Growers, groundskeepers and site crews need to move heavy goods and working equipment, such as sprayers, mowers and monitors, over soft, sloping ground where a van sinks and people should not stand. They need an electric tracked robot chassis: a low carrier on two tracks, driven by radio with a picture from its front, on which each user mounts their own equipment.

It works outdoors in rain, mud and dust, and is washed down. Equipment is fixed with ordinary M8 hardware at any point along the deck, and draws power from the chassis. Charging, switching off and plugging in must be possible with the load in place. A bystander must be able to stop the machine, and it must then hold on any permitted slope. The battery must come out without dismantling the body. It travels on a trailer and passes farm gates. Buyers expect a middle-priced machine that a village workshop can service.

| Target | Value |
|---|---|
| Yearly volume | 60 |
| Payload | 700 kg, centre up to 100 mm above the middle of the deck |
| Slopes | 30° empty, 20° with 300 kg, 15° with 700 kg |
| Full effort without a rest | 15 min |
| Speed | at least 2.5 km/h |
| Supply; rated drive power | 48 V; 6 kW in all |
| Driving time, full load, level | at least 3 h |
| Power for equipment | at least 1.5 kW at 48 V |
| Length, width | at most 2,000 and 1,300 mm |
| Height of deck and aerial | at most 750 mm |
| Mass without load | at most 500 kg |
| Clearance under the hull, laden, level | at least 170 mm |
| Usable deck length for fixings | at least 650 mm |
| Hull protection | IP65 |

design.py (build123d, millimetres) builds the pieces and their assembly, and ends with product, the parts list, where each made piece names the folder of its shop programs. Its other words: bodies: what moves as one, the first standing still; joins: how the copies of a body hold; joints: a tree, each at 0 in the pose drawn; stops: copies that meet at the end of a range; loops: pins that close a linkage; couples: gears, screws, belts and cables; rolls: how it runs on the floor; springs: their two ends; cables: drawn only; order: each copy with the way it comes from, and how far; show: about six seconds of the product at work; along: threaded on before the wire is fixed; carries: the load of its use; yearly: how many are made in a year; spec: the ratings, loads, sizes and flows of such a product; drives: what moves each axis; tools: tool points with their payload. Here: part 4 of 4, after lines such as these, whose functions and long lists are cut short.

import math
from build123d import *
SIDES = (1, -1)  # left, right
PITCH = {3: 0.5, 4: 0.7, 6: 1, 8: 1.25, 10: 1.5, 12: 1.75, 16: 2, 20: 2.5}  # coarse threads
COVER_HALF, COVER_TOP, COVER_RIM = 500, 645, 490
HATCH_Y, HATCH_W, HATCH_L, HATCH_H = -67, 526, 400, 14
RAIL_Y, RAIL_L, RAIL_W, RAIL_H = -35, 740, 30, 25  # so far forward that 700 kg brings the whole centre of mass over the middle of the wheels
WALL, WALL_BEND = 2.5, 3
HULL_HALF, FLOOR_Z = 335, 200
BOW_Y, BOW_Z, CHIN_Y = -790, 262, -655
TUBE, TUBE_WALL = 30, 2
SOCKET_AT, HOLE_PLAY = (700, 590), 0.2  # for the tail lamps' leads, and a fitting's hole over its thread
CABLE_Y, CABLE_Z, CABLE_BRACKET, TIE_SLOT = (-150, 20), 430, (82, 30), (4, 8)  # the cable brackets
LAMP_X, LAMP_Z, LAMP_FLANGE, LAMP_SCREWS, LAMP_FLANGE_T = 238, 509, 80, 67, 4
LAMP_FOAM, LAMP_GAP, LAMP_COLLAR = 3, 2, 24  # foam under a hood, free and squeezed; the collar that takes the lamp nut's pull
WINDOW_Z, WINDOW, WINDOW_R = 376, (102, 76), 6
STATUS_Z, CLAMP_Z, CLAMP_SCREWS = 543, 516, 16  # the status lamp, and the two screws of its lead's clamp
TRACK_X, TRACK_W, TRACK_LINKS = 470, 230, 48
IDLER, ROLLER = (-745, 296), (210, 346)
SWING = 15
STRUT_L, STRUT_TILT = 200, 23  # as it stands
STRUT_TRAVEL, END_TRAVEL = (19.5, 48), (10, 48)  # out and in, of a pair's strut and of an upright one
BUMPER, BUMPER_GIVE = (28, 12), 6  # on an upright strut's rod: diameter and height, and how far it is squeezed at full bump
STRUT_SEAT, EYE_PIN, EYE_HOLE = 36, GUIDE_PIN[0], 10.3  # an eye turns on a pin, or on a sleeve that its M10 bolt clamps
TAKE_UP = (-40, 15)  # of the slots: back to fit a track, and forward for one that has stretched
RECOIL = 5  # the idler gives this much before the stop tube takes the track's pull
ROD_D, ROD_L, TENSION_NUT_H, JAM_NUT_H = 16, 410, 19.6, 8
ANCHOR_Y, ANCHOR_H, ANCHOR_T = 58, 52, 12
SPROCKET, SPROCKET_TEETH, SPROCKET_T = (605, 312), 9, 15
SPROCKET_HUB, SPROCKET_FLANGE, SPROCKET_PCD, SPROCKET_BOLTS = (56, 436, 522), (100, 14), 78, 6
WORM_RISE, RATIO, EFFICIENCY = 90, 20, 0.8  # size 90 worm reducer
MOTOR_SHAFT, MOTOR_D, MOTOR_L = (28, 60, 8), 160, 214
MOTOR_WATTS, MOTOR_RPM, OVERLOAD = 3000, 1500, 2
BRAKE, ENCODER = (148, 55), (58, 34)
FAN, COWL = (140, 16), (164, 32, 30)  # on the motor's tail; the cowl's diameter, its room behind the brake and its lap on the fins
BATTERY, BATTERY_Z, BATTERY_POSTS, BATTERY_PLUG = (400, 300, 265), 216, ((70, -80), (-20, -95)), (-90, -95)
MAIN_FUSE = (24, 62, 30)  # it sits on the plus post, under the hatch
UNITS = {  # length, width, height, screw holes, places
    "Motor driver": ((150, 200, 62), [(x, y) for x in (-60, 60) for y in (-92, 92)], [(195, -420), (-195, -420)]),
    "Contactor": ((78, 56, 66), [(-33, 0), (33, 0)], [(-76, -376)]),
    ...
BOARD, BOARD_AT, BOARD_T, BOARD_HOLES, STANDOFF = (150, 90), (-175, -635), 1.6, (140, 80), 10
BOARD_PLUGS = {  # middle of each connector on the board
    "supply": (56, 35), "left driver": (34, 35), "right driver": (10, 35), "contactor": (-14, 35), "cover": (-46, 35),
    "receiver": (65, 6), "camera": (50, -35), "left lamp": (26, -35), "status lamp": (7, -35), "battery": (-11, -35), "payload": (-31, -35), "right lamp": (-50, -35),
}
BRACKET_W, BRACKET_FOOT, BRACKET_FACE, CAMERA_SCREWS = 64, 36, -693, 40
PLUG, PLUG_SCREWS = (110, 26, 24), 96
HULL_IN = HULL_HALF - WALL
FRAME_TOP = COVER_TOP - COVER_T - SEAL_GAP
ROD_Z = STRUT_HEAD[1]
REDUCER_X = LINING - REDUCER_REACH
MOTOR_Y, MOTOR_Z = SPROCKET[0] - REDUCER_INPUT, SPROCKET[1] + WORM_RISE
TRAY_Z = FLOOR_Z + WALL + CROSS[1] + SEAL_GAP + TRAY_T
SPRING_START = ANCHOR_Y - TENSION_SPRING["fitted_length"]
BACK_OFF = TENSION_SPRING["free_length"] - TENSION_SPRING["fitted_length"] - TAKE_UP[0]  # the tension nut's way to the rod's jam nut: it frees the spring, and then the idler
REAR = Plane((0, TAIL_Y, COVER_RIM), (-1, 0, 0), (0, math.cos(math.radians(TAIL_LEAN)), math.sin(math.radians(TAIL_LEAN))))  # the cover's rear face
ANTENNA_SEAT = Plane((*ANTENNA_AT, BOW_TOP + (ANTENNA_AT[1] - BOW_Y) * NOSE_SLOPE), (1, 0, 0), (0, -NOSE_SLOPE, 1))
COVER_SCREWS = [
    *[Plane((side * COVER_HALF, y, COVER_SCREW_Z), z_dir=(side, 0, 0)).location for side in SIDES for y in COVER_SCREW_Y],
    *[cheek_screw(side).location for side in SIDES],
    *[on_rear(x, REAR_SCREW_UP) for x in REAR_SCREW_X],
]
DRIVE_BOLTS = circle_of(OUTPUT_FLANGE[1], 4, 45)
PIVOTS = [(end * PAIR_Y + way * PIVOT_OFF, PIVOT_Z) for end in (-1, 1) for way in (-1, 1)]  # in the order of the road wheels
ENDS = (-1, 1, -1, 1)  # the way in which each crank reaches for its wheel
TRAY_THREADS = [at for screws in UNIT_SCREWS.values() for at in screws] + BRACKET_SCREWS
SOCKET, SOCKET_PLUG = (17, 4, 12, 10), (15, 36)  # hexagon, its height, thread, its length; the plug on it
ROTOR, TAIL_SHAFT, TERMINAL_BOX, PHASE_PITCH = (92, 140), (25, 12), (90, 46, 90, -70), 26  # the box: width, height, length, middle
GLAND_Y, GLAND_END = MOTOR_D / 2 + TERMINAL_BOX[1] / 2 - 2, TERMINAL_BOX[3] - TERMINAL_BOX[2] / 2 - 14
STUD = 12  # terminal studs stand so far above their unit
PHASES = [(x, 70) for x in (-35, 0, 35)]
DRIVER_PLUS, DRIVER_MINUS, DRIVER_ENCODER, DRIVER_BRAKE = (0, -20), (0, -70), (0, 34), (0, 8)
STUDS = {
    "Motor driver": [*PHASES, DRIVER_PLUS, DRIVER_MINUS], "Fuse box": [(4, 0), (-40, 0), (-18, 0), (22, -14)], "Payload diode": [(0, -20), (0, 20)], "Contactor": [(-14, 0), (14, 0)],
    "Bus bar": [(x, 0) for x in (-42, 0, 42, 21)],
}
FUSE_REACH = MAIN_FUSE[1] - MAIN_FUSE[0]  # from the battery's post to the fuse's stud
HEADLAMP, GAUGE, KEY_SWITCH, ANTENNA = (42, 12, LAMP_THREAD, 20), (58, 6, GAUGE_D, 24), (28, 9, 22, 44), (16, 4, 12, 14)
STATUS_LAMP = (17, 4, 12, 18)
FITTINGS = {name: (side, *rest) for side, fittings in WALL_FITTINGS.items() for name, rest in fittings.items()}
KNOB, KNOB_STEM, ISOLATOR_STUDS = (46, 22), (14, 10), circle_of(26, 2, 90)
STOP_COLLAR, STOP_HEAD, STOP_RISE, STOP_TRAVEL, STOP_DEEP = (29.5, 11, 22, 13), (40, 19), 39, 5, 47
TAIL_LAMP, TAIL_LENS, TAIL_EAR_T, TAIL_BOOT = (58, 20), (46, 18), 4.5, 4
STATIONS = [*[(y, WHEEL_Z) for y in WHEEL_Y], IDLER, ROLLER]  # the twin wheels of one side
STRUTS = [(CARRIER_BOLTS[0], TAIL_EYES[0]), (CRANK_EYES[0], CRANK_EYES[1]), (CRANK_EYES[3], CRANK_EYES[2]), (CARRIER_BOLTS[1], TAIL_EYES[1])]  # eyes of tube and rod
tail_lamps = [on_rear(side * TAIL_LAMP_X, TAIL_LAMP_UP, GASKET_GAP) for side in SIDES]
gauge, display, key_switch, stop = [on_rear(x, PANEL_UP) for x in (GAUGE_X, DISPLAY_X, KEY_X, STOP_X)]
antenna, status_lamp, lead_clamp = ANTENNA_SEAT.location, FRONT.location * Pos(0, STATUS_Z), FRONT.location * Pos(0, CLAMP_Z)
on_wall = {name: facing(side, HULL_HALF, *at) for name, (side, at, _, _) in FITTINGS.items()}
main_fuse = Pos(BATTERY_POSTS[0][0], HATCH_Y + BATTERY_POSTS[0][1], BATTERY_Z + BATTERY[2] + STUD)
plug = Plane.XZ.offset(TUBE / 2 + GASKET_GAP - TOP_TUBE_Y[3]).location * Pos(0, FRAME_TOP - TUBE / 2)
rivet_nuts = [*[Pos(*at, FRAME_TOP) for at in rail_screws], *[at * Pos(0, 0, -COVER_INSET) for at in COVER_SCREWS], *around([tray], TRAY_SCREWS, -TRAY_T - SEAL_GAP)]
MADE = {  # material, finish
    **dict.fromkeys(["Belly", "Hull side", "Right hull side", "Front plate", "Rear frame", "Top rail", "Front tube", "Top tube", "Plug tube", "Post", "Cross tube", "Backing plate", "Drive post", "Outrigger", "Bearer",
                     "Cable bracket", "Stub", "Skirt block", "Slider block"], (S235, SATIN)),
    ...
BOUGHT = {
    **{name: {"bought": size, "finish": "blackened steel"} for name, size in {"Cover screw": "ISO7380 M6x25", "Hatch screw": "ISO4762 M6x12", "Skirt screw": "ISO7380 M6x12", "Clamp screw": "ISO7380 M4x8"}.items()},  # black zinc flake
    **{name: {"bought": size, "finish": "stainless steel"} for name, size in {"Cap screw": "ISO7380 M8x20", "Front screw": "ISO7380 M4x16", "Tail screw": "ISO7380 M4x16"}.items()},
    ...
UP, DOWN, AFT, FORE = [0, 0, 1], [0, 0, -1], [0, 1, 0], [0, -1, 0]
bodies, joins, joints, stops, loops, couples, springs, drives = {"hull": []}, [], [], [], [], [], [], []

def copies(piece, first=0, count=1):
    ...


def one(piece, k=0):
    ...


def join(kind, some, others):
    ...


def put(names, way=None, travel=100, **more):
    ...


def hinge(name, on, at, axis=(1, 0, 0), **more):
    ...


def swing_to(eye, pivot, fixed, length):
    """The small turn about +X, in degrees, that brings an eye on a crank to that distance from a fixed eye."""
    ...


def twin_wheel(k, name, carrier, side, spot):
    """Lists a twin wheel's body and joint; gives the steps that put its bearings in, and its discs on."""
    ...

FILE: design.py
def running_gear(s, side, hand):
    """Lists one side's carrier, suspension and wheels; gives the steps that build it."""
    out, inward, x = [side, 0, 0], [-side, 0, 0], side * TRACK_X
    plates, webs, gussets, track = [one("Outer carrier plate", s), one("Carrier plate", s)], copies("Carrier web", 3 * s, 3), copies("Gusset", 4 * s, 4), one("Track", s)
    join("weld", plates, [one("Hub", 6 * s + 5), one("Buffer pad", s), one("Anchor", s), *webs])
    join("weld", [one("Anchor", s)], [one("Stop tube", s)])
    join("weld", plates[:1], copies("Skirt block", 5 * s, 5))
    join("weld", plates[1:], copies("Stub", 3 * s, 3))
    for k in range(3 * s, 3 * s + 3):
        join("weld", [one("Stub", k)], [one("Stub flange", k)])
    for k, gusset in enumerate(gussets):
        join("weld", [gusset], [plates[1], *[one(piece, 3 * s + 1 + k // 2) for piece in ("Stub", "Stub flange")]])
    discs, bearings, fitting = twin_wheel(6 * s + 5, f"{hand} roller", "hull", side, ROLLER)
    wheels = {f"{hand} roller": discs}
    steps = [put(plates[1]), put(copies("Stub", 3 * s, 3), inward), put(copies("Stub flange", 3 * s, 3), inward), put(gussets, DOWN),
             put([one("Hub", 6 * s + 5), one("Buffer pad", s), one("Anchor", s), *webs], out),
             put(one("Stop tube", s), FORE, 30), put(plates[0], out), put(copies("Skirt block", 5 * s, 5), out), *bearings, put(copies("Buffer", 2 * s, 2), DOWN, 50),
             *[put(one("Buffer nut", 2 * s + k), path=[[0, 0, 40], [0, -63 * way, 0], [100 * side, 0, 0]]) for k, way in enumerate((-1, 1))]]
    cranks, bogies, coil_overs = [f"{hand} crank {k + 1}" for k in range(4)], {}, []
    for k, (tube_eye, rod_eye) in enumerate(STRUTS):
        n, tube, rod = 4 * s + k, f"{hand} strut {k + 1}", f"{hand} strut rod {k + 1}"
        a, b = Vector(x, *tube_eye), Vector(x, *rod_eye)
        way = (b - a).normalized()
        crank, end, pivot = cranks[k], k in (0, 3), PIVOTS[k]
        m, kind, (droop, bump) = 2 * s + (k > 1), "End damper" if end else "Damper", END_TRAVEL if end else STRUT_TRAVEL
        body, piston, collar, bumper = one(f"{kind} tube", m), one(f"{kind} rod", m), one(f"{kind} collar", m), [one(f"{kind} bumper", m)] * end
        spring, sleeves = one("End spring" if end else "Strut spring", m), [one("Eye sleeve", 6 * s + j) for j in ([4 + k // 3] if end else [k, 3 * (k > 1)])]
        bodies[tube], bodies[rod] = [body], [piston, collar, *bumper]
        coil_overs.append([{"group": tube, "steps": [put([body, piston, *bumper]), put(spring, way, STRUT_L), put(collar, (1, 0, 0), 50), put(sleeves, out, 30)]},
                           put(f"@{tube}", way if end else UP, 250)])
        springs.append({"copy": spring, "from": [tube, list(a + way * STRUT_SEAT)], "to": [rod, list(b - way * STRUT_SEAT)]})
        loops.append({"between": [rod, crank], "at": list(b), "axis": [1, 0, 0]})

        fork = copies("End crank plate" if end else "Inner crank plate", 4 * s + 2 * (k > 1), 2)
        boss, bushes, strikers = one("Pivot boss", n), copies("Bush", 2 * n, 2), [] if end else [one("Bump plate", m)]
        bolts, nuts, eyes = [[one(piece, j) for j in [6 * s + k] + [6 * s + 4 + k // 3] * end] for piece in ("Strut bolt", "Strut nut", "Eye sleeve")]
        bodies[crank] = [*fork, boss, *strikers, *bushes, *bolts, *nuts, *eyes]
        angle = lambda travel: ENDS[k] * swing_to(rod_eye, pivot, tube_eye, STRUT_L + travel)  # positive as the wheel rises; the track and the upright strut let an end wheel drop only a little
        limits = [angle(droop), angle(BUMPER[1] - BUMPER_GIVE - bump) if end else SWING]
        hinge(crank, "hull", (x, *pivot), (ENDS[k], 0, 0), range=limits, holds_by="load")
        stops.append({"joint": crank, "at": limits[0], "between": [piston, body]})
        stops.append({"joint": crank, "at": limits[1], "between": [*bumper, body] if end else [*strikers, one("Buffer", m)]})
        join("weld", fork, [boss, one("Hub", 6 * s + k), *strikers])
        join("press", [boss], bushes)
        discs, bearings, more = twin_wheel(6 * s + k, f"{hand} wheel {k + 1}", crank, side, STATIONS[k])
        wheels[f"{hand} wheel {k + 1}"], fitting = discs, fitting + more
        arm = [put(fork[1]), put([boss, one("Hub", 6 * s + k)], out), *[put(plate, out) for plate in strikers], put(fork[0], out), put(bushes[0], out, 30), put(bushes[1], inward, 30), *bearings]
        bolting, hanging = [put(bolts, out, 60), put(nuts, inward, 30)], [put(f"@{crank}", DOWN, 250), put(one("Pivot pin", n), out, 110)]
        bogies[k] = [{"group": crank, "steps": arm}, *hanging, *bolting] if end else [{"group": crank, "steps": arm + coil_overs[k] + bolting}, *hanging]
    for k, (tube_eye, rod_eye) in enumerate(STRUTS):
        tube, rod, (droop, bump) = f"{hand} strut {k + 1}", f"{hand} strut rod {k + 1}", END_TRAVEL if k in (0, 3) else STRUT_TRAVEL
        hinge(tube, ("hull", cranks[0], cranks[3], "hull")[k], (x, *tube_eye))
        joints.append({"name": rod, "type": "slide", "on": tube, "moves": rod, "at": [x, *rod_eye], "axis": list((Vector(x, *rod_eye) - Vector(x, *tube_eye)).normalized()), "range": [(BUMPER[1] - BUMPER_GIVE) * (k in (0, 3)) - bump, droop]})

    slider, sides, block, rod = f"{hand} tensioner", copies("Slider plate", 2 * s, 2), one("Slider block", s), one("Tension rod", s)
    jam, nut, seat, guides = one("Jam nut", s), one("Tension nut", s), one("Spring seat", s), copies("Guide bush", 4 * s, 4)
    setter, turns = f"{hand} tension nut", [360 * travel / PITCH[ROD_D] for travel in (-RECOIL, BACK_OFF)]
    bodies[slider], bodies[setter] = [*sides, block, rod, jam], [nut, seat]
    joints.append({"name": slider, "type": "slide", "on": "hull", "moves": slider, "at": [x, *IDLER], "axis": FORE, "range": [TAKE_UP[0], 0], "after": {setter: turns[1]}})
    joints.append({"name": setter, "type": "screw", "on": slider, "moves": setter, "at": [x, SPRING_START, ROD_Z], "axis": FORE, "pitch": PITCH[ROD_D], "range": turns})
    stops.extend({"joint": setter, "at": end, "between": pair} for end, pair in zip(turns, ([seat, one("Stop tube", s)], [nut, jam])))
    springs.append({"copy": one("Tension spring", s), "from": ["hull", [x, ANCHOR_Y, ROD_Z]], "to": [setter, [x, SPRING_START, ROD_Z]]})
    join("weld", sides, [block, one("Hub", 6 * s + 4)])
    discs, bearings, more = twin_wheel(6 * s + 4, f"{hand} idler", slider, side, IDLER)
    wheels[f"{hand} idler"], fitting = discs, fitting + more
    stops.extend({"joint": slider, "at": end, "between": pair} for end, pair in ((TAKE_UP[0], [sides[0], one("Guide sleeve", s)]), (0, [discs[0], track])))  # the slots go on for a track that has stretched
    steps += [{"group": slider, "steps": [put(sides[1]), put([block, one("Hub", 6 * s + 4)], out), put(sides[0], out), *bearings, put(rod, AFT, 50),
                                          *[put(name, AFT, ROD_L) for name in (jam, nut, seat, one("Tension spring", s))],
                                          put([guides[0], one("Guide sleeve", s)], out), put(guides[1], inward, 30)]},
              put(f"@{slider}", FORE, 800), put(guides[2:], UP, 60)]
    steps += [*coil_overs[0], *coil_overs[3], put(copies("Guide bolt", 3 * s, 3), out, 100), *[put(copies(piece, 3 * s, 3), inward, 30) for piece in ("Guide washer", "Guide nut")],
              *bogies[1], *bogies[0], *bogies[2], *bogies[3],
              put(copies("Pivot washer", 4 * s, 4), inward, 30), put(copies("Pivot nut", 4 * s, 4), inward, 30), *fitting]
    for name, discs in wheels.items():
        couples.append({"follows": name, "drive": f"{hand} sprocket", "between": [one("Sprocket", s), discs[0]], "belt": track})
    return [{"group": f"{hand} running gear", "steps": steps}, put(f"@{hand} running gear", out, 200),
            *[put(copies(piece, 12 * s, 12), path=[[-50 * side, 0, 0], [0, 0, 150], [0, 70, 0], [0, 0, 300]]) for piece in ("Bonded seal", "Carrier bolt")]]


SPROCKET_RPM = MOTOR_RPM / RATIO
SPROCKET_TORQUE = round(MOTOR_WATTS / (SPROCKET_RPM * math.tau / 60) * EFFICIENCY)


def track_drive(s, side, hand):
    """Lists one side's motor, reducer, shaft and sprocket; gives the steps that fit them."""
    out, inward, output, rotor = [side, 0, 0], [-side, 0, 0], f"{hand} sprocket", f"{hand} rotor"
    outer, inner, keys = copies("Drive bearing outer ring", 2 * s, 2), copies("Drive bearing inner ring", 2 * s, 2), copies("Key", 2 * s, 2)
    shaft, housing, screws = one("Drive shaft", s), one("Bearing housing", s), copies("Sprocket screw", SPROCKET_BOLTS * s, SPROCKET_BOLTS)
    mine = lambda *pieces: [one(piece, s) for piece in pieces]
    bodies[output] = [shaft, *inner, *keys, *screws, *mine("Worm wheel", "Sprocket hub", "Sprocket"), one("Cap", 24 + s), one("Cap screw", 24 + s)]
    bodies[rotor] = mine("Motor rotor", "Worm", "Brake disc", "Motor fan", "Encoder disc")
    hinge(output, "hull", (side * TRACK_X, *SPROCKET))
    hinge(rotor, "hull", (side * REDUCER_X, MOTOR_Y, MOTOR_Z), AFT)
    couples.append({"follows": rotor, "drive": output, "ratio": RATIO, "between": mine("Worm", "Worm wheel"), "unit": True})
    drives.append({"joint": output, "by": mine("Motor stator", "Motor rotor"), "rated": SPROCKET_TORQUE, "peak": OVERLOAD * SPROCKET_TORQUE, "speed": 6 * SPROCKET_RPM, "brake": True})
    join("press", [shaft], inner + keys)
    join("press", [housing], mine("Shaft seal"))
    cartridge = [put(housing), {"group": f"{hand} spindle", "steps": [put(shaft), put([outer[1], inner[1]], out, 130), put([outer[0], inner[0]], inward, 260)]},
                 put(f"@{hand} spindle", inward, 220), put(one("Drive circlip", s), inward, 250),
                 put(one("Shaft seal", s), out), put(keys, AFT, 20), put(one("Housing O-ring", s), inward, 250)]
    return [put(mine("Reducer case", "Reducer flange", "Worm wheel", "Worm"), path=[[-35 * side, 0, 0], [0, 0, 500]]),
            {"group": f"{hand} shaft", "steps": cartridge}, put(f"@{hand} shaft", out, 400), put(copies("Flange bolt", 4 * s, 4), out, 70),
            *[put(one("Flange nut", 4 * s + k), path=[[-20 * side, 0, 0], [0, math.copysign(30, y), 0], [0, 0, 450]]) for k, (y, _) in enumerate(DRIVE_BOLTS)],
            put(mine("Motor stator", "Motor rotor", "Brake body", "Brake disc", "Motor fan", "Fan cowl", "Encoder body", "Encoder disc"), path=[[0, -65, 0], [0, 0, 70], [0, -210, 0], [0, 0, 360]]),
            put(copies("Motor bolt", 4 * s, 4), path=[[0, -350, 0], [0, 0, 360]]), put(copies("Motor nut", 4 * s, 4), path=[[0, 19, 0], [0, 0, 400]]),
            put(one("Sprocket hub", s), out), put(one("Sprocket", s), out), put(screws, out, 40), put(one("Cap", 24 + s), out, 30), put(one("Cap screw", 24 + s), out, 30)]


# The hull and its frame are MIG welded in a jig, with tight seams, and coated before the rivet nuts are set.
# Screws and bolts that have no locknut are set with medium threadlocker, which isn't listed as a join
# Lamps, instruments and fittings seal with the gaskets that they are sold with, which aren't drawn
walls, tubes = [one("Hull side"), one("Right hull side")], [one("Front tube"), *copies("Top tube", 0, 2), one("Plug tube")]
join("weld", walls, [one("Belly"), one("Front plate"), one("Rear frame"), *copies("Bearer", 0, 2)])
join("weld", [one("Belly")], [one("Front plate"), one("Rear frame")])
join("weld", copies("Top rail", 0, 2), tubes)
join("weld", [one("Front plate"), *walls], tubes[:1])
join("weld", [one("Cover")], [one("Panel hood"), one("Hatch ring")])
join("weld", [one("Panel hood")], [one("Hood rim")])
join("weld", [one("Hatch ring")], copies("Hatch boss", 0, 6))
join("crimp", [one("Front plate")], copies("Rivet nut", 14, 2) + copies("Small rivet nut", 0, 12))
join("crimp", [one("Rear frame")], copies("Rivet nut", 16, 4))
join("crimp", [one("Plug tube")], copies("Small rivet nut", 12, 2))
join("crimp", [one("Cover")], copies("Small rivet nut", 14, 4))
join("glue", [one("Top seal")], [one("Front tube"), *copies("Top rail", 0, 2)])
join("glue", [one("Rear seal")], [one("Rear frame")])
join("snap", [one("Display")], [one("Cover")])
join("weld", copies("Cross tube", 0, 3), [one("Belly")])
order = [put(one("Belly"))]
for s, side in enumerate(SIDES):
    lining = [*copies("Backing plate", 3 * s, 3), one("Doubler", s)]
    join("weld", [walls[s]], [*lining, *copies("Post", 3 * s, 3), one("Drive post", s), one("Top rail", s), *copies("Outrigger", 2 * s, 2), *copies("Cable bracket", 2 * s, 2)])
    join("weld", [one("Drive post", s), *lining], [one("Belly")])
    join("weld", [one("Drive post", s)], [one("Doubler", s), one("Top rail", s)])
    join("crimp", [one("Top rail", s)], copies("Rivet nut", 5 * s, 5))
    for k in range(3):
        join("weld", [one("Cross tube", k), one("Post", 3 * s + k)], [one("Backing plate", 3 * s + k)])
        join("weld", [one("Post", 3 * s + k)], [one("Top rail", s)])
    order += [put(walls[s], [side, 0, 0]), put(lining, [-side, 0, 0]), put(copies("Outrigger", 2 * s, 2), [side, 0, 0])]
for k in range(4):
    join("crimp", [one("Outrigger", k)], [one("Rivet nut", 10 + k)])
for k in range(2):
    join("crimp", [one("Cross tube", k)], copies("Rivet nut", 20 + 2 * k, 2))
    join("press", [one("Bearer", k)], copies("Clinch nut", 2 * k, 2))
    join("glue", [one("Battery strap", k)], [one("Strap pad", k)])
    order += [{"group": f"bearer {k + 1}", "steps": [put(one("Bearer", k)), put(copies("Clinch nut", 2 * k, 2), DOWN, 20)]}, put(f"@bearer {k + 1}", UP, 450)]
order += [put(copies("Cross tube", 0, 3) + copies("Drive post", 0, 2), UP, 450), put(one("Front plate"), [0, -0.7, 0.7]), put(copies("Post", 0, 6) + copies("Cable bracket", 0, 4), UP, 320),
          put(copies("Top rail", 0, 2), UP), put(tubes, UP), put(one("Rear frame"), AFT),
          *[put(one("Rivet nut", k), list(Plane(at).z_dir), 30) for k, at in enumerate(rivet_nuts)], put(copies("Small rivet nut", 0, 14), FORE, 20)]
for s, (side, hand) in enumerate(zip(SIDES, ("left", "right"))):
    order += running_gear(s, side, hand)
for s, (side, hand) in enumerate(zip(SIDES, ("left", "right"))):
    order += track_drive(s, side, hand)
    order += [put(one("Track", s), in_place="wound"),  # it is endless, and is levered over sprocket and idler with the tension nut backed off
              put(one("Skirt", s), [side, 0, 0]), put(copies("Skirt screw", 10 * s, 10), [side, 0, 0], 30),
              put(one("Lamp socket", s), [side, 0, 0], 20), put(one("Socket nut", s), path=[[-60 * side, 0, 0], [0, 0, 100]])]

bodies["stop button"] = [one("Stop head")]
joints.append({"name": "stop button", "type": "slide", "on": "hull", "moves": "stop button", "at": list(stop.position), "axis": list(-REAR.z_dir), "range": [0, STOP_TRAVEL], "holds_by": [one("Stop head"), one("Stop body")]})
bodies["isolator"] = [one("Isolator knob")]
hinge("isolator", "hull", on_wall["Isolator"].position, range=[0, 90], holds_by=[one("Isolator knob"), one("Isolator")])
rearward, forward, slope = list(REAR.z_dir), list(-REAR.z_dir), ANTENNA_SEAT.z_dir
units = [name for piece, (_, _, places) in UNITS.items() for name in copies(piece, 0, len(places))]
order += [
    put([one("Window gasket"), *copies("Lamp gasket", 0, 2)], FORE), put(one("Pane"), FORE), put(one("Window frame"), FORE), put(copies("Lamp hood", 0, 2), FORE), put(copies("Front screw", 0, 12), FORE, 20),
    *[put([one("Headlamp", k), one("Headlamp lens", k)], FORE) for k in range(2)], put(copies("Headlamp nut", 0, 2), path=[[0, 230, 0], [0, 0, 200]]),
    put(one("Antenna"), slope, 30), put(one("Antenna nut"), path=[list(slope * -20), [0, 260, -20], [0, 0, 150]]),
    put(one("Status lamp"), FORE, 30), put([one("Status lamp nut"), one("Lead clamp")], path=[[0, 230, 0], [0, 0, 200]]), put(copies("Clamp screw", 0, 2), FORE, 20),
    *[step for name, (side, (y, _), _, _) in FITTINGS.items() for step in (
        put([one(name), *[one("Isolator knob")] * (name == "Isolator")], [side, 0, 0], 70), put(one(f"{name} nut"), path=[[-90 * side, 0, 0], [0, -90 if y > 0 else -20, 0], [0, 0, 200]]))],
    put(one("Cover plug"), FORE, 30), put(copies("Plug screw", 0, 2), FORE, 20),
    {"group": "electrics", "steps": [
        put(one("Tray")), put([*units, one("Camera bracket"), *copies("Standoff", 0, 4)], UP), put(copies("Unit screw", 0, len(TRAY_THREADS) - 2) + copies("Bracket screw", 0, 2), UP, 80),
        put(one("Camera"), FORE, 30), put(copies("Bracket screw", 2, 2), AFT, 20), put(one("Vehicle board"), UP, 30), put(copies("Board screw", 0, 4), UP, 20)]},
    put("@electrics", path=[[0, 30, 0], [0, 0, 185], [0, 460, 0], [0, 0, 250]]), put(copies("Tray screw", 0, 4), UP, 30),
    put(one("Battery"), UP, 500), put(one("Main fuse"), UP, 30), put(one("Fuse screw"), UP, 30),
    *[step for k in range(2) for step in ({"group": f"strap {k + 1}", "steps": [put(one("Battery strap", k)), put(one("Strap pad", k), DOWN, 20)]}, put(f"@strap {k + 1}", UP, 450))],
    put(copies("Strap screw", 0, 4), UP, 30),
    put(one("Top seal"), UP, 20), put(one("Rear seal"), rearward, 20),
    {"group": "cover", "steps": [
        put(one("Cover")), put(one("Hatch ring"), UP), put(copies("Hatch boss", 0, 6), UP, 20), put(one("Panel hood"), rearward), put(one("Hood rim"), rearward),
        put(copies("Small rivet nut", 14, 4), rearward, 20),
        *[put([one("Tail lamp", k), one("Tail lens", k)], rearward) for k in range(2)], put(copies("Tail screw", 0, 4), rearward, 20),
        put([one("Gauge"), one("Gauge face")], path=[list(REAR.z_dir * (GAUGE[3] + 1)), list(REAR.y_dir * -70)]),
        put([one("Display"), one("Key switch")], rearward), put([one("Stop body"), one("Stop head")], rearward),
        put([one("Gauge nut"), one("Key switch nut"), one("Stop nut")], forward, 60), put(one("Stop contacts"), forward, 30)]},
    put("@cover", UP, 250), *[put(one("Cover screw", k), list(Plane(at).z_dir), 20) for k, at in enumerate(COVER_SCREWS)],
    put(copies("Rail", 0, 2), UP, 30), put(copies("Rail screw", 0, 10), UP, 50), put(one("Hatch gasket"), UP, 20), put(one("Hatch lid"), UP, 30), put(copies("Hatch screw", 0, 6), UP, 30),
]


def cable(d, colour, *points):
    """A cable along straight runs between the points, with a bend of four diameters, or what there is room for, at each corner."""
    points = [Vector(p) for p in points]
    ways = [(b - a).normalized() for a, b in zip(points, points[1:])]
    through = [(points[0], ways[0])]
    for k, corner in enumerate(points[1:-1]):
        room = min((corner - points[k]).length / (2 if k else 1), (points[k + 2] - corner).length / (2 if k + 3 < len(points) else 1))
        reach = min(4 * d * math.tan(math.radians(ways[k].get_angle(ways[k + 1]) / 2)), room - 0.5)
        through += [(corner - ways[k] * reach, ways[k]), (corner + ways[k + 1] * reach, ways[k + 1])]
    return {"d": d, "finish": f"{colour} rubber", "through": [["hull", list(at), list(way)] for at, way in [*through, (points[-1], ways[-1])]]}


def arch(d, colour, a, b, z):
    return cable(d, colour, a, (a[0], a[1], z), (b[0], b[1], z), b)


def terminal(unit, at, k=0, above=STUD):
    (_, _, height), _, places = UNITS[unit]
    return (places[k][0] + at[0], places[k][1] + at[1], TRAY_Z + height + above)


def stud(unit, j, k=0):
    return terminal(unit, STUDS[unit][j], k)


def board_plug(name):
    return (BOARD_AT[0] + BOARD_PLUGS[name][0], BOARD_AT[1] + BOARD_PLUGS[name][1], TRAY_Z + STANDOFF + BOARD_T)


def down_to(name, z):
    return [(*board_plug(name)[:2], z), board_plug(name)]


# Supply rails:
#   48 V from the battery (200 A, 400 A peak), through the 200 A fuse on its post, the isolator in the left wall, the fuse box's through bar and the contactor to the plus bar; the minus bar returns.
#   All of it, and the leads to each driver (80 A, 160 A peak) and to the payload's fuse, is 35 mm2: no thinner wire hangs on the 200 A fuse.
#   48 V branches, fused in the fuse box: from its through bar, 40 A to the charge socket in the right wall (6 mm2) and 10 A to the converter;
#   from the plus bar behind the contactor, through the diode, 40 A to the payload socket in the right wall (6 mm2).
#   12 V 10 A from the converter, which the key switch enables, to the vehicle board and the radio link; 5 V and 3.3 V from the board's regulators for its logic.
# Each motor: three 16 mm2 phases from its driver. Its encoder with the thermistors of motor and reducer, and its 48 V brake, have a cable each to that driver, which takes its orders from the board over CAN.
# The stop button's contacts lie in series with the contactor's coil and the board's output for it: pressed, drivers and payload lose their supply and the brakes close.
# The board switches the headlamps and tail lamps and feeds camera, status lamp, display and gauge. The instruments hang on one plug, with a loop to lift the cover by; each tail lamp has a plug under the cover's flank.
# The battery's protection board reports charge and temperature over CAN, to gauge and vehicle board; the data socket brings the same bus out for a payload's computer.
# The camera's video goes by coaxial cable to the radio link, which sends it to the operator through the whip.
# Heat: the motors' fans drive the hull's air over motors, reducers and tray to 4 m2 of wall, which shed about 30 W/K. Laden on the level the drives lose 0.5 kW, and run on;
#   their rated torque (2 kW of losses) is for climbs and turns of 15 minutes (S2), and the drivers cut the current back when their own thermistor, the motor's, the reducer's or the battery's is hot.
# Cables are tied to the brackets, the posts and each other, and their lugs have boots; ties and boots aren't drawn
POST_FACE, LANES, LOOP = HULL_IN - TUBE, {"phases": 270, "encoder": 289, "brake": 297}, (765, 420)
on_brackets = lambda x, d: [(x, y, CABLE_Z + d / 2) for y in (-260, 60)]
battery_posts = [(x, HATCH_Y + y, BATTERY_Z + BATTERY[2] + STUD) for x, y in BATTERY_POSTS]
fuse_box = lambda x, y: terminal("Fuse box", (x, y), above=0)
plug_pin = lambda x: (x, plug.position.Y - PLUG[2] / 2, FRAME_TOP - TUBE / 2 - PLUG[1] / 2)
inside_wall = lambda name, at=(0, 0), beyond=0: (on_wall[name] * Pos(*at, -FITTINGS[name][3] - beyond)).position
fuse_stud, battery_plug = (main_fuse * Pos(0, FUSE_REACH, MAIN_FUSE[2])).position, (BATTERY_PLUG[0], HATCH_Y + BATTERY_PLUG[1], battery_posts[0][2])


def aft_to(name, d, colour, start, z, turn_y, at=(0, 0), beyond=0):
    """Up from its start, across to the posts, along them at height z, and round into the back of a fitting in the wall."""
    side, end, (x, y, _) = FITTINGS[name][0], inside_wall(name, at, beyond), tuple(start)
    lane, back = side * (POST_FACE - d / 2), (end.X - side * 5 * d, end.Y, end.Z)
    return cable(d, colour, start, (x, y, z), (lane, turn_y, z), (lane, 520, z), (back[0], 630, end.Z), back, end)


cables = [
    aft_to("Isolator", 11, "red", fuse_stud, 585, 20, ISOLATOR_STUDS[0], STUD), aft_to("Isolator", 11, "red", stud("Fuse box", 0), 565, -240, ISOLATOR_STUDS[1], STUD),
    arch(11, "red", stud("Fuse box", 1), stud("Contactor", 0), 445), arch(11, "red", stud("Contactor", 1), stud("Bus bar", 1), 440),
    arch(11, "black", battery_posts[1], stud("Bus bar", 1, 1), 592), arch(11, "black", stud("Bus bar", 3, 1), stud("Fuse box", 2), 485),
    arch(11, "red", stud("Bus bar", 3), stud("Payload diode", 1), 405), arch(11, "red", stud("Payload diode", 0), stud("Fuse box", 3), 430),
    aft_to("Charge socket", 10, "black", fuse_box(30, 14), 520, -260), aft_to("Payload socket", 10, "black", fuse_box(46, 14), 535, -260),
    aft_to("Data socket", 5, "grey", board_plug("payload"), 555, -560),
    cable(5, "grey", battery_plug, (*battery_plug[:2], 570), *down_to("battery", 570)),
    arch(6, "black", fuse_box(40, -14), terminal("Converter", (0, 20), above=0), 470),
    cable(6, "black", terminal("Converter", (0, -20), above=0), (220, -650, 420), *down_to("supply", 420)),
    cable(4, "black", terminal("Contactor", (0, -18), above=0), (-76, -394, 455), *down_to("contactor", 455)),
    cable(4, "grey", terminal("Receiver", (-10, 0), above=0), (-10, -585, 350), *down_to("receiver", 350)),
    cable(3, "black", terminal("Receiver", (10, 8), above=0), (10, -577, 520), *[(antenna * Pos(0, 0, -ANTENNA[3] - back)).position for back in (30, 0)]),
    cable(3, "black", (4, BRACKET_FACE, WINDOW_Z), (4, -675, WINDOW_Z), (10, -593, WINDOW_Z), terminal("Receiver", (10, -8), above=0)),
    cable(3.5, "black", (0, BOW_Y + STATUS_LAMP[3], STATUS_Z), *[(0, BOW_Y + y, z) for y, z in ((34, STATUS_Z), (34, CLAMP_Z + 14), (WALL + 2, CLAMP_Z + 14), (WALL + 2, CLAMP_Z - 30))], *down_to("status lamp", 450)),
    cable(5, "black", (-2, BRACKET_FACE, WINDOW_Z), (-2, -660, WINDOW_Z), *down_to("camera", WINDOW_Z)),
    cable(9, "grey", *down_to("cover", 575)[::-1], (4.5 - POST_FACE, -540, 575), (4.5 - POST_FACE, 600, 575), (-32, plug_pin(0)[1], 570), plug_pin(-32)),
]

for s, (side, hand) in enumerate(zip(SIDES, ("left", "right"))):
    driver_x, driver_y = UNITS["Motor driver"][2][s]
    cables += [arch(11, colour, stud("Bus bar", 1 + side, k), terminal("Motor driver", at, s), 436) for k, (colour, at) in enumerate((("red", DRIVER_PLUS), ("black", DRIVER_MINUS)))]
    for k in (-1, 0, 1):
        start, lane, entry = terminal("Motor driver", (side * PHASES[k + 1][0], PHASES[0][1]), s), side * (LANES["phases"] + 9 * k), side * (REDUCER_X + PHASE_PITCH * k)
        cables.append(cable(8.5, "orange", start, (*start[:2], CABLE_Z + 8.5 / 2), *on_brackets(lane, 8.5), (entry, 150, MOTOR_Z + GLAND_Y), (entry, MOTOR_Y + GLAND_END, MOTOR_Z + GLAND_Y)))
    tail, socket, brake = MOTOR_Y - MOTOR_L - BRAKE[1] - COWL[1] - ENCODER[1], terminal("Motor driver", DRIVER_ENCODER, s), terminal("Motor driver", DRIVER_BRAKE, s)
    cables += [
        cable(6, "grey", socket, (*socket[:2], 414), (side * LANES["encoder"], socket[1], 414), *on_brackets(side * LANES["encoder"], 6), (side * LANES["encoder"], tail - 26, MOTOR_Z),
              (side * REDUCER_X, tail - 26, MOTOR_Z), (side * REDUCER_X, tail, MOTOR_Z)),
        cable(5, "black", brake, (*brake[:2], 412), (side * LANES["brake"], brake[1], 412), *on_brackets(side * LANES["brake"], 5), (side * LANES["brake"], MOTOR_Y - MOTOR_L - 35, MOTOR_Z),
              (side * (REDUCER_X + COWL[0] / 2), MOTOR_Y - MOTOR_L - 35, MOTOR_Z)),
        arch(4, "grey", (side * REDUCER_X, SPROCKET[0], MOTOR_Z + 45), (side * REDUCER_X, MOTOR_Y + TERMINAL_BOX[3], MOTOR_Z + MOTOR_D / 2 + TERMINAL_BOX[1]), 555),
        cable(5, "grey", (driver_x, driver_y - 85, 352), (driver_x, -548, 352), *([(-60, -548, 352)] if side > 0 else []), *down_to(f"{hand} driver", 352)),
        cable(5, "black", (side * LAMP_X, BOW_Y - LAMP_GAP - LAMP_FLANGE_T + HEADLAMP[3], LAMP_Z), (side * LAMP_X, -720, LAMP_Z), *down_to(f"{hand} lamp", 470)),
        cable(4, "black", plug_pin(10 + 27 * side), (*plug_pin(10 + 27 * side)[:2], 575), (side * 285, *SOCKET_AT), (side * (HULL_HALF - SOCKET[3]), *SOCKET_AT)),
        cable(4, "black", (side * (HULL_HALF + SOCKET_PLUG[1]), *SOCKET_AT), (side * 395, *SOCKET_AT), (side * 395, 790, SOCKET_AT[1]),
              (tail_lamps[s] * Pos(0, 0, -26)).position, (tail_lamps[s] * Pos(0, 0, -TAIL_BOOT)).position),
    ]
for x, at, depth in ((26, gauge, GAUGE[3]), (15, display, 22), (4, key_switch, KEY_SWITCH[3]), (-7, stop, STOP_DEEP)):
    cables.append(cable(4, "black", plug_pin(x), (*plug_pin(x)[:2], LOOP[1]), (x, *LOOP), (x, LOOP[0], 525), (at * Pos(0, 0, -depth - 25)).position, (at * Pos(0, 0, -depth)).position))

# Slopes: 30 degrees empty; with a load whose centre is 100 above the middle of the rails, 20 with 300 kg and 15 with 700 kg. Each is 5 degrees or more short of rearing.
PAYLOAD = 700
product = {
    "name": "Tracked robot chassis",
    "yearly": 60,
    "pieces": {**{name: {"folder": name.lower().replace(" ", "_"), "material": material, "finish": finish} for name, (material, finish) in MADE.items()}, **BOUGHT},
    "bodies": bodies,
    "joins": joins,
    "joints": joints,
    "stops": stops,
    "loops": loops,
    "couples": couples,
    "springs": springs,
    "drives": drives,
    "cables": cables,
    "order": order,
    "rolls": {"along": FORE, "wheels": [["left wheel 2", "Wheel disc-3"], ["right wheel 2", "Wheel disc-13"]], "driven_by": "left wheel 2"},  # all road wheels roll on the tracks, and the sprockets drive these
    "tools": [{"on": "Rail-1", "at": [0, RAIL_Y, COVER_TOP + RAIL_H], "payload_kg": PAYLOAD}],
    "carries": [{"on": copies("Rail", 0, 2), "newtons": round(9.81 * PAYLOAD)}],
    "show": [
        {"light": True, "seconds": 0.5},
        {"move": {"left sprocket": 450, "right sprocket": 450}, "seconds": 2.5},
        {"move": {"left sprocket": 0, "right sprocket": 0}, "seconds": 2.5},
        {"move": {"stop button": STOP_TRAVEL}, "seconds": 0.5},
    ],
    "spec": {"size": [1800, 1170, 660], "grams": 400000, "volts": 48, "watts": 2 * MOTOR_WATTS, "ip": 65},
}
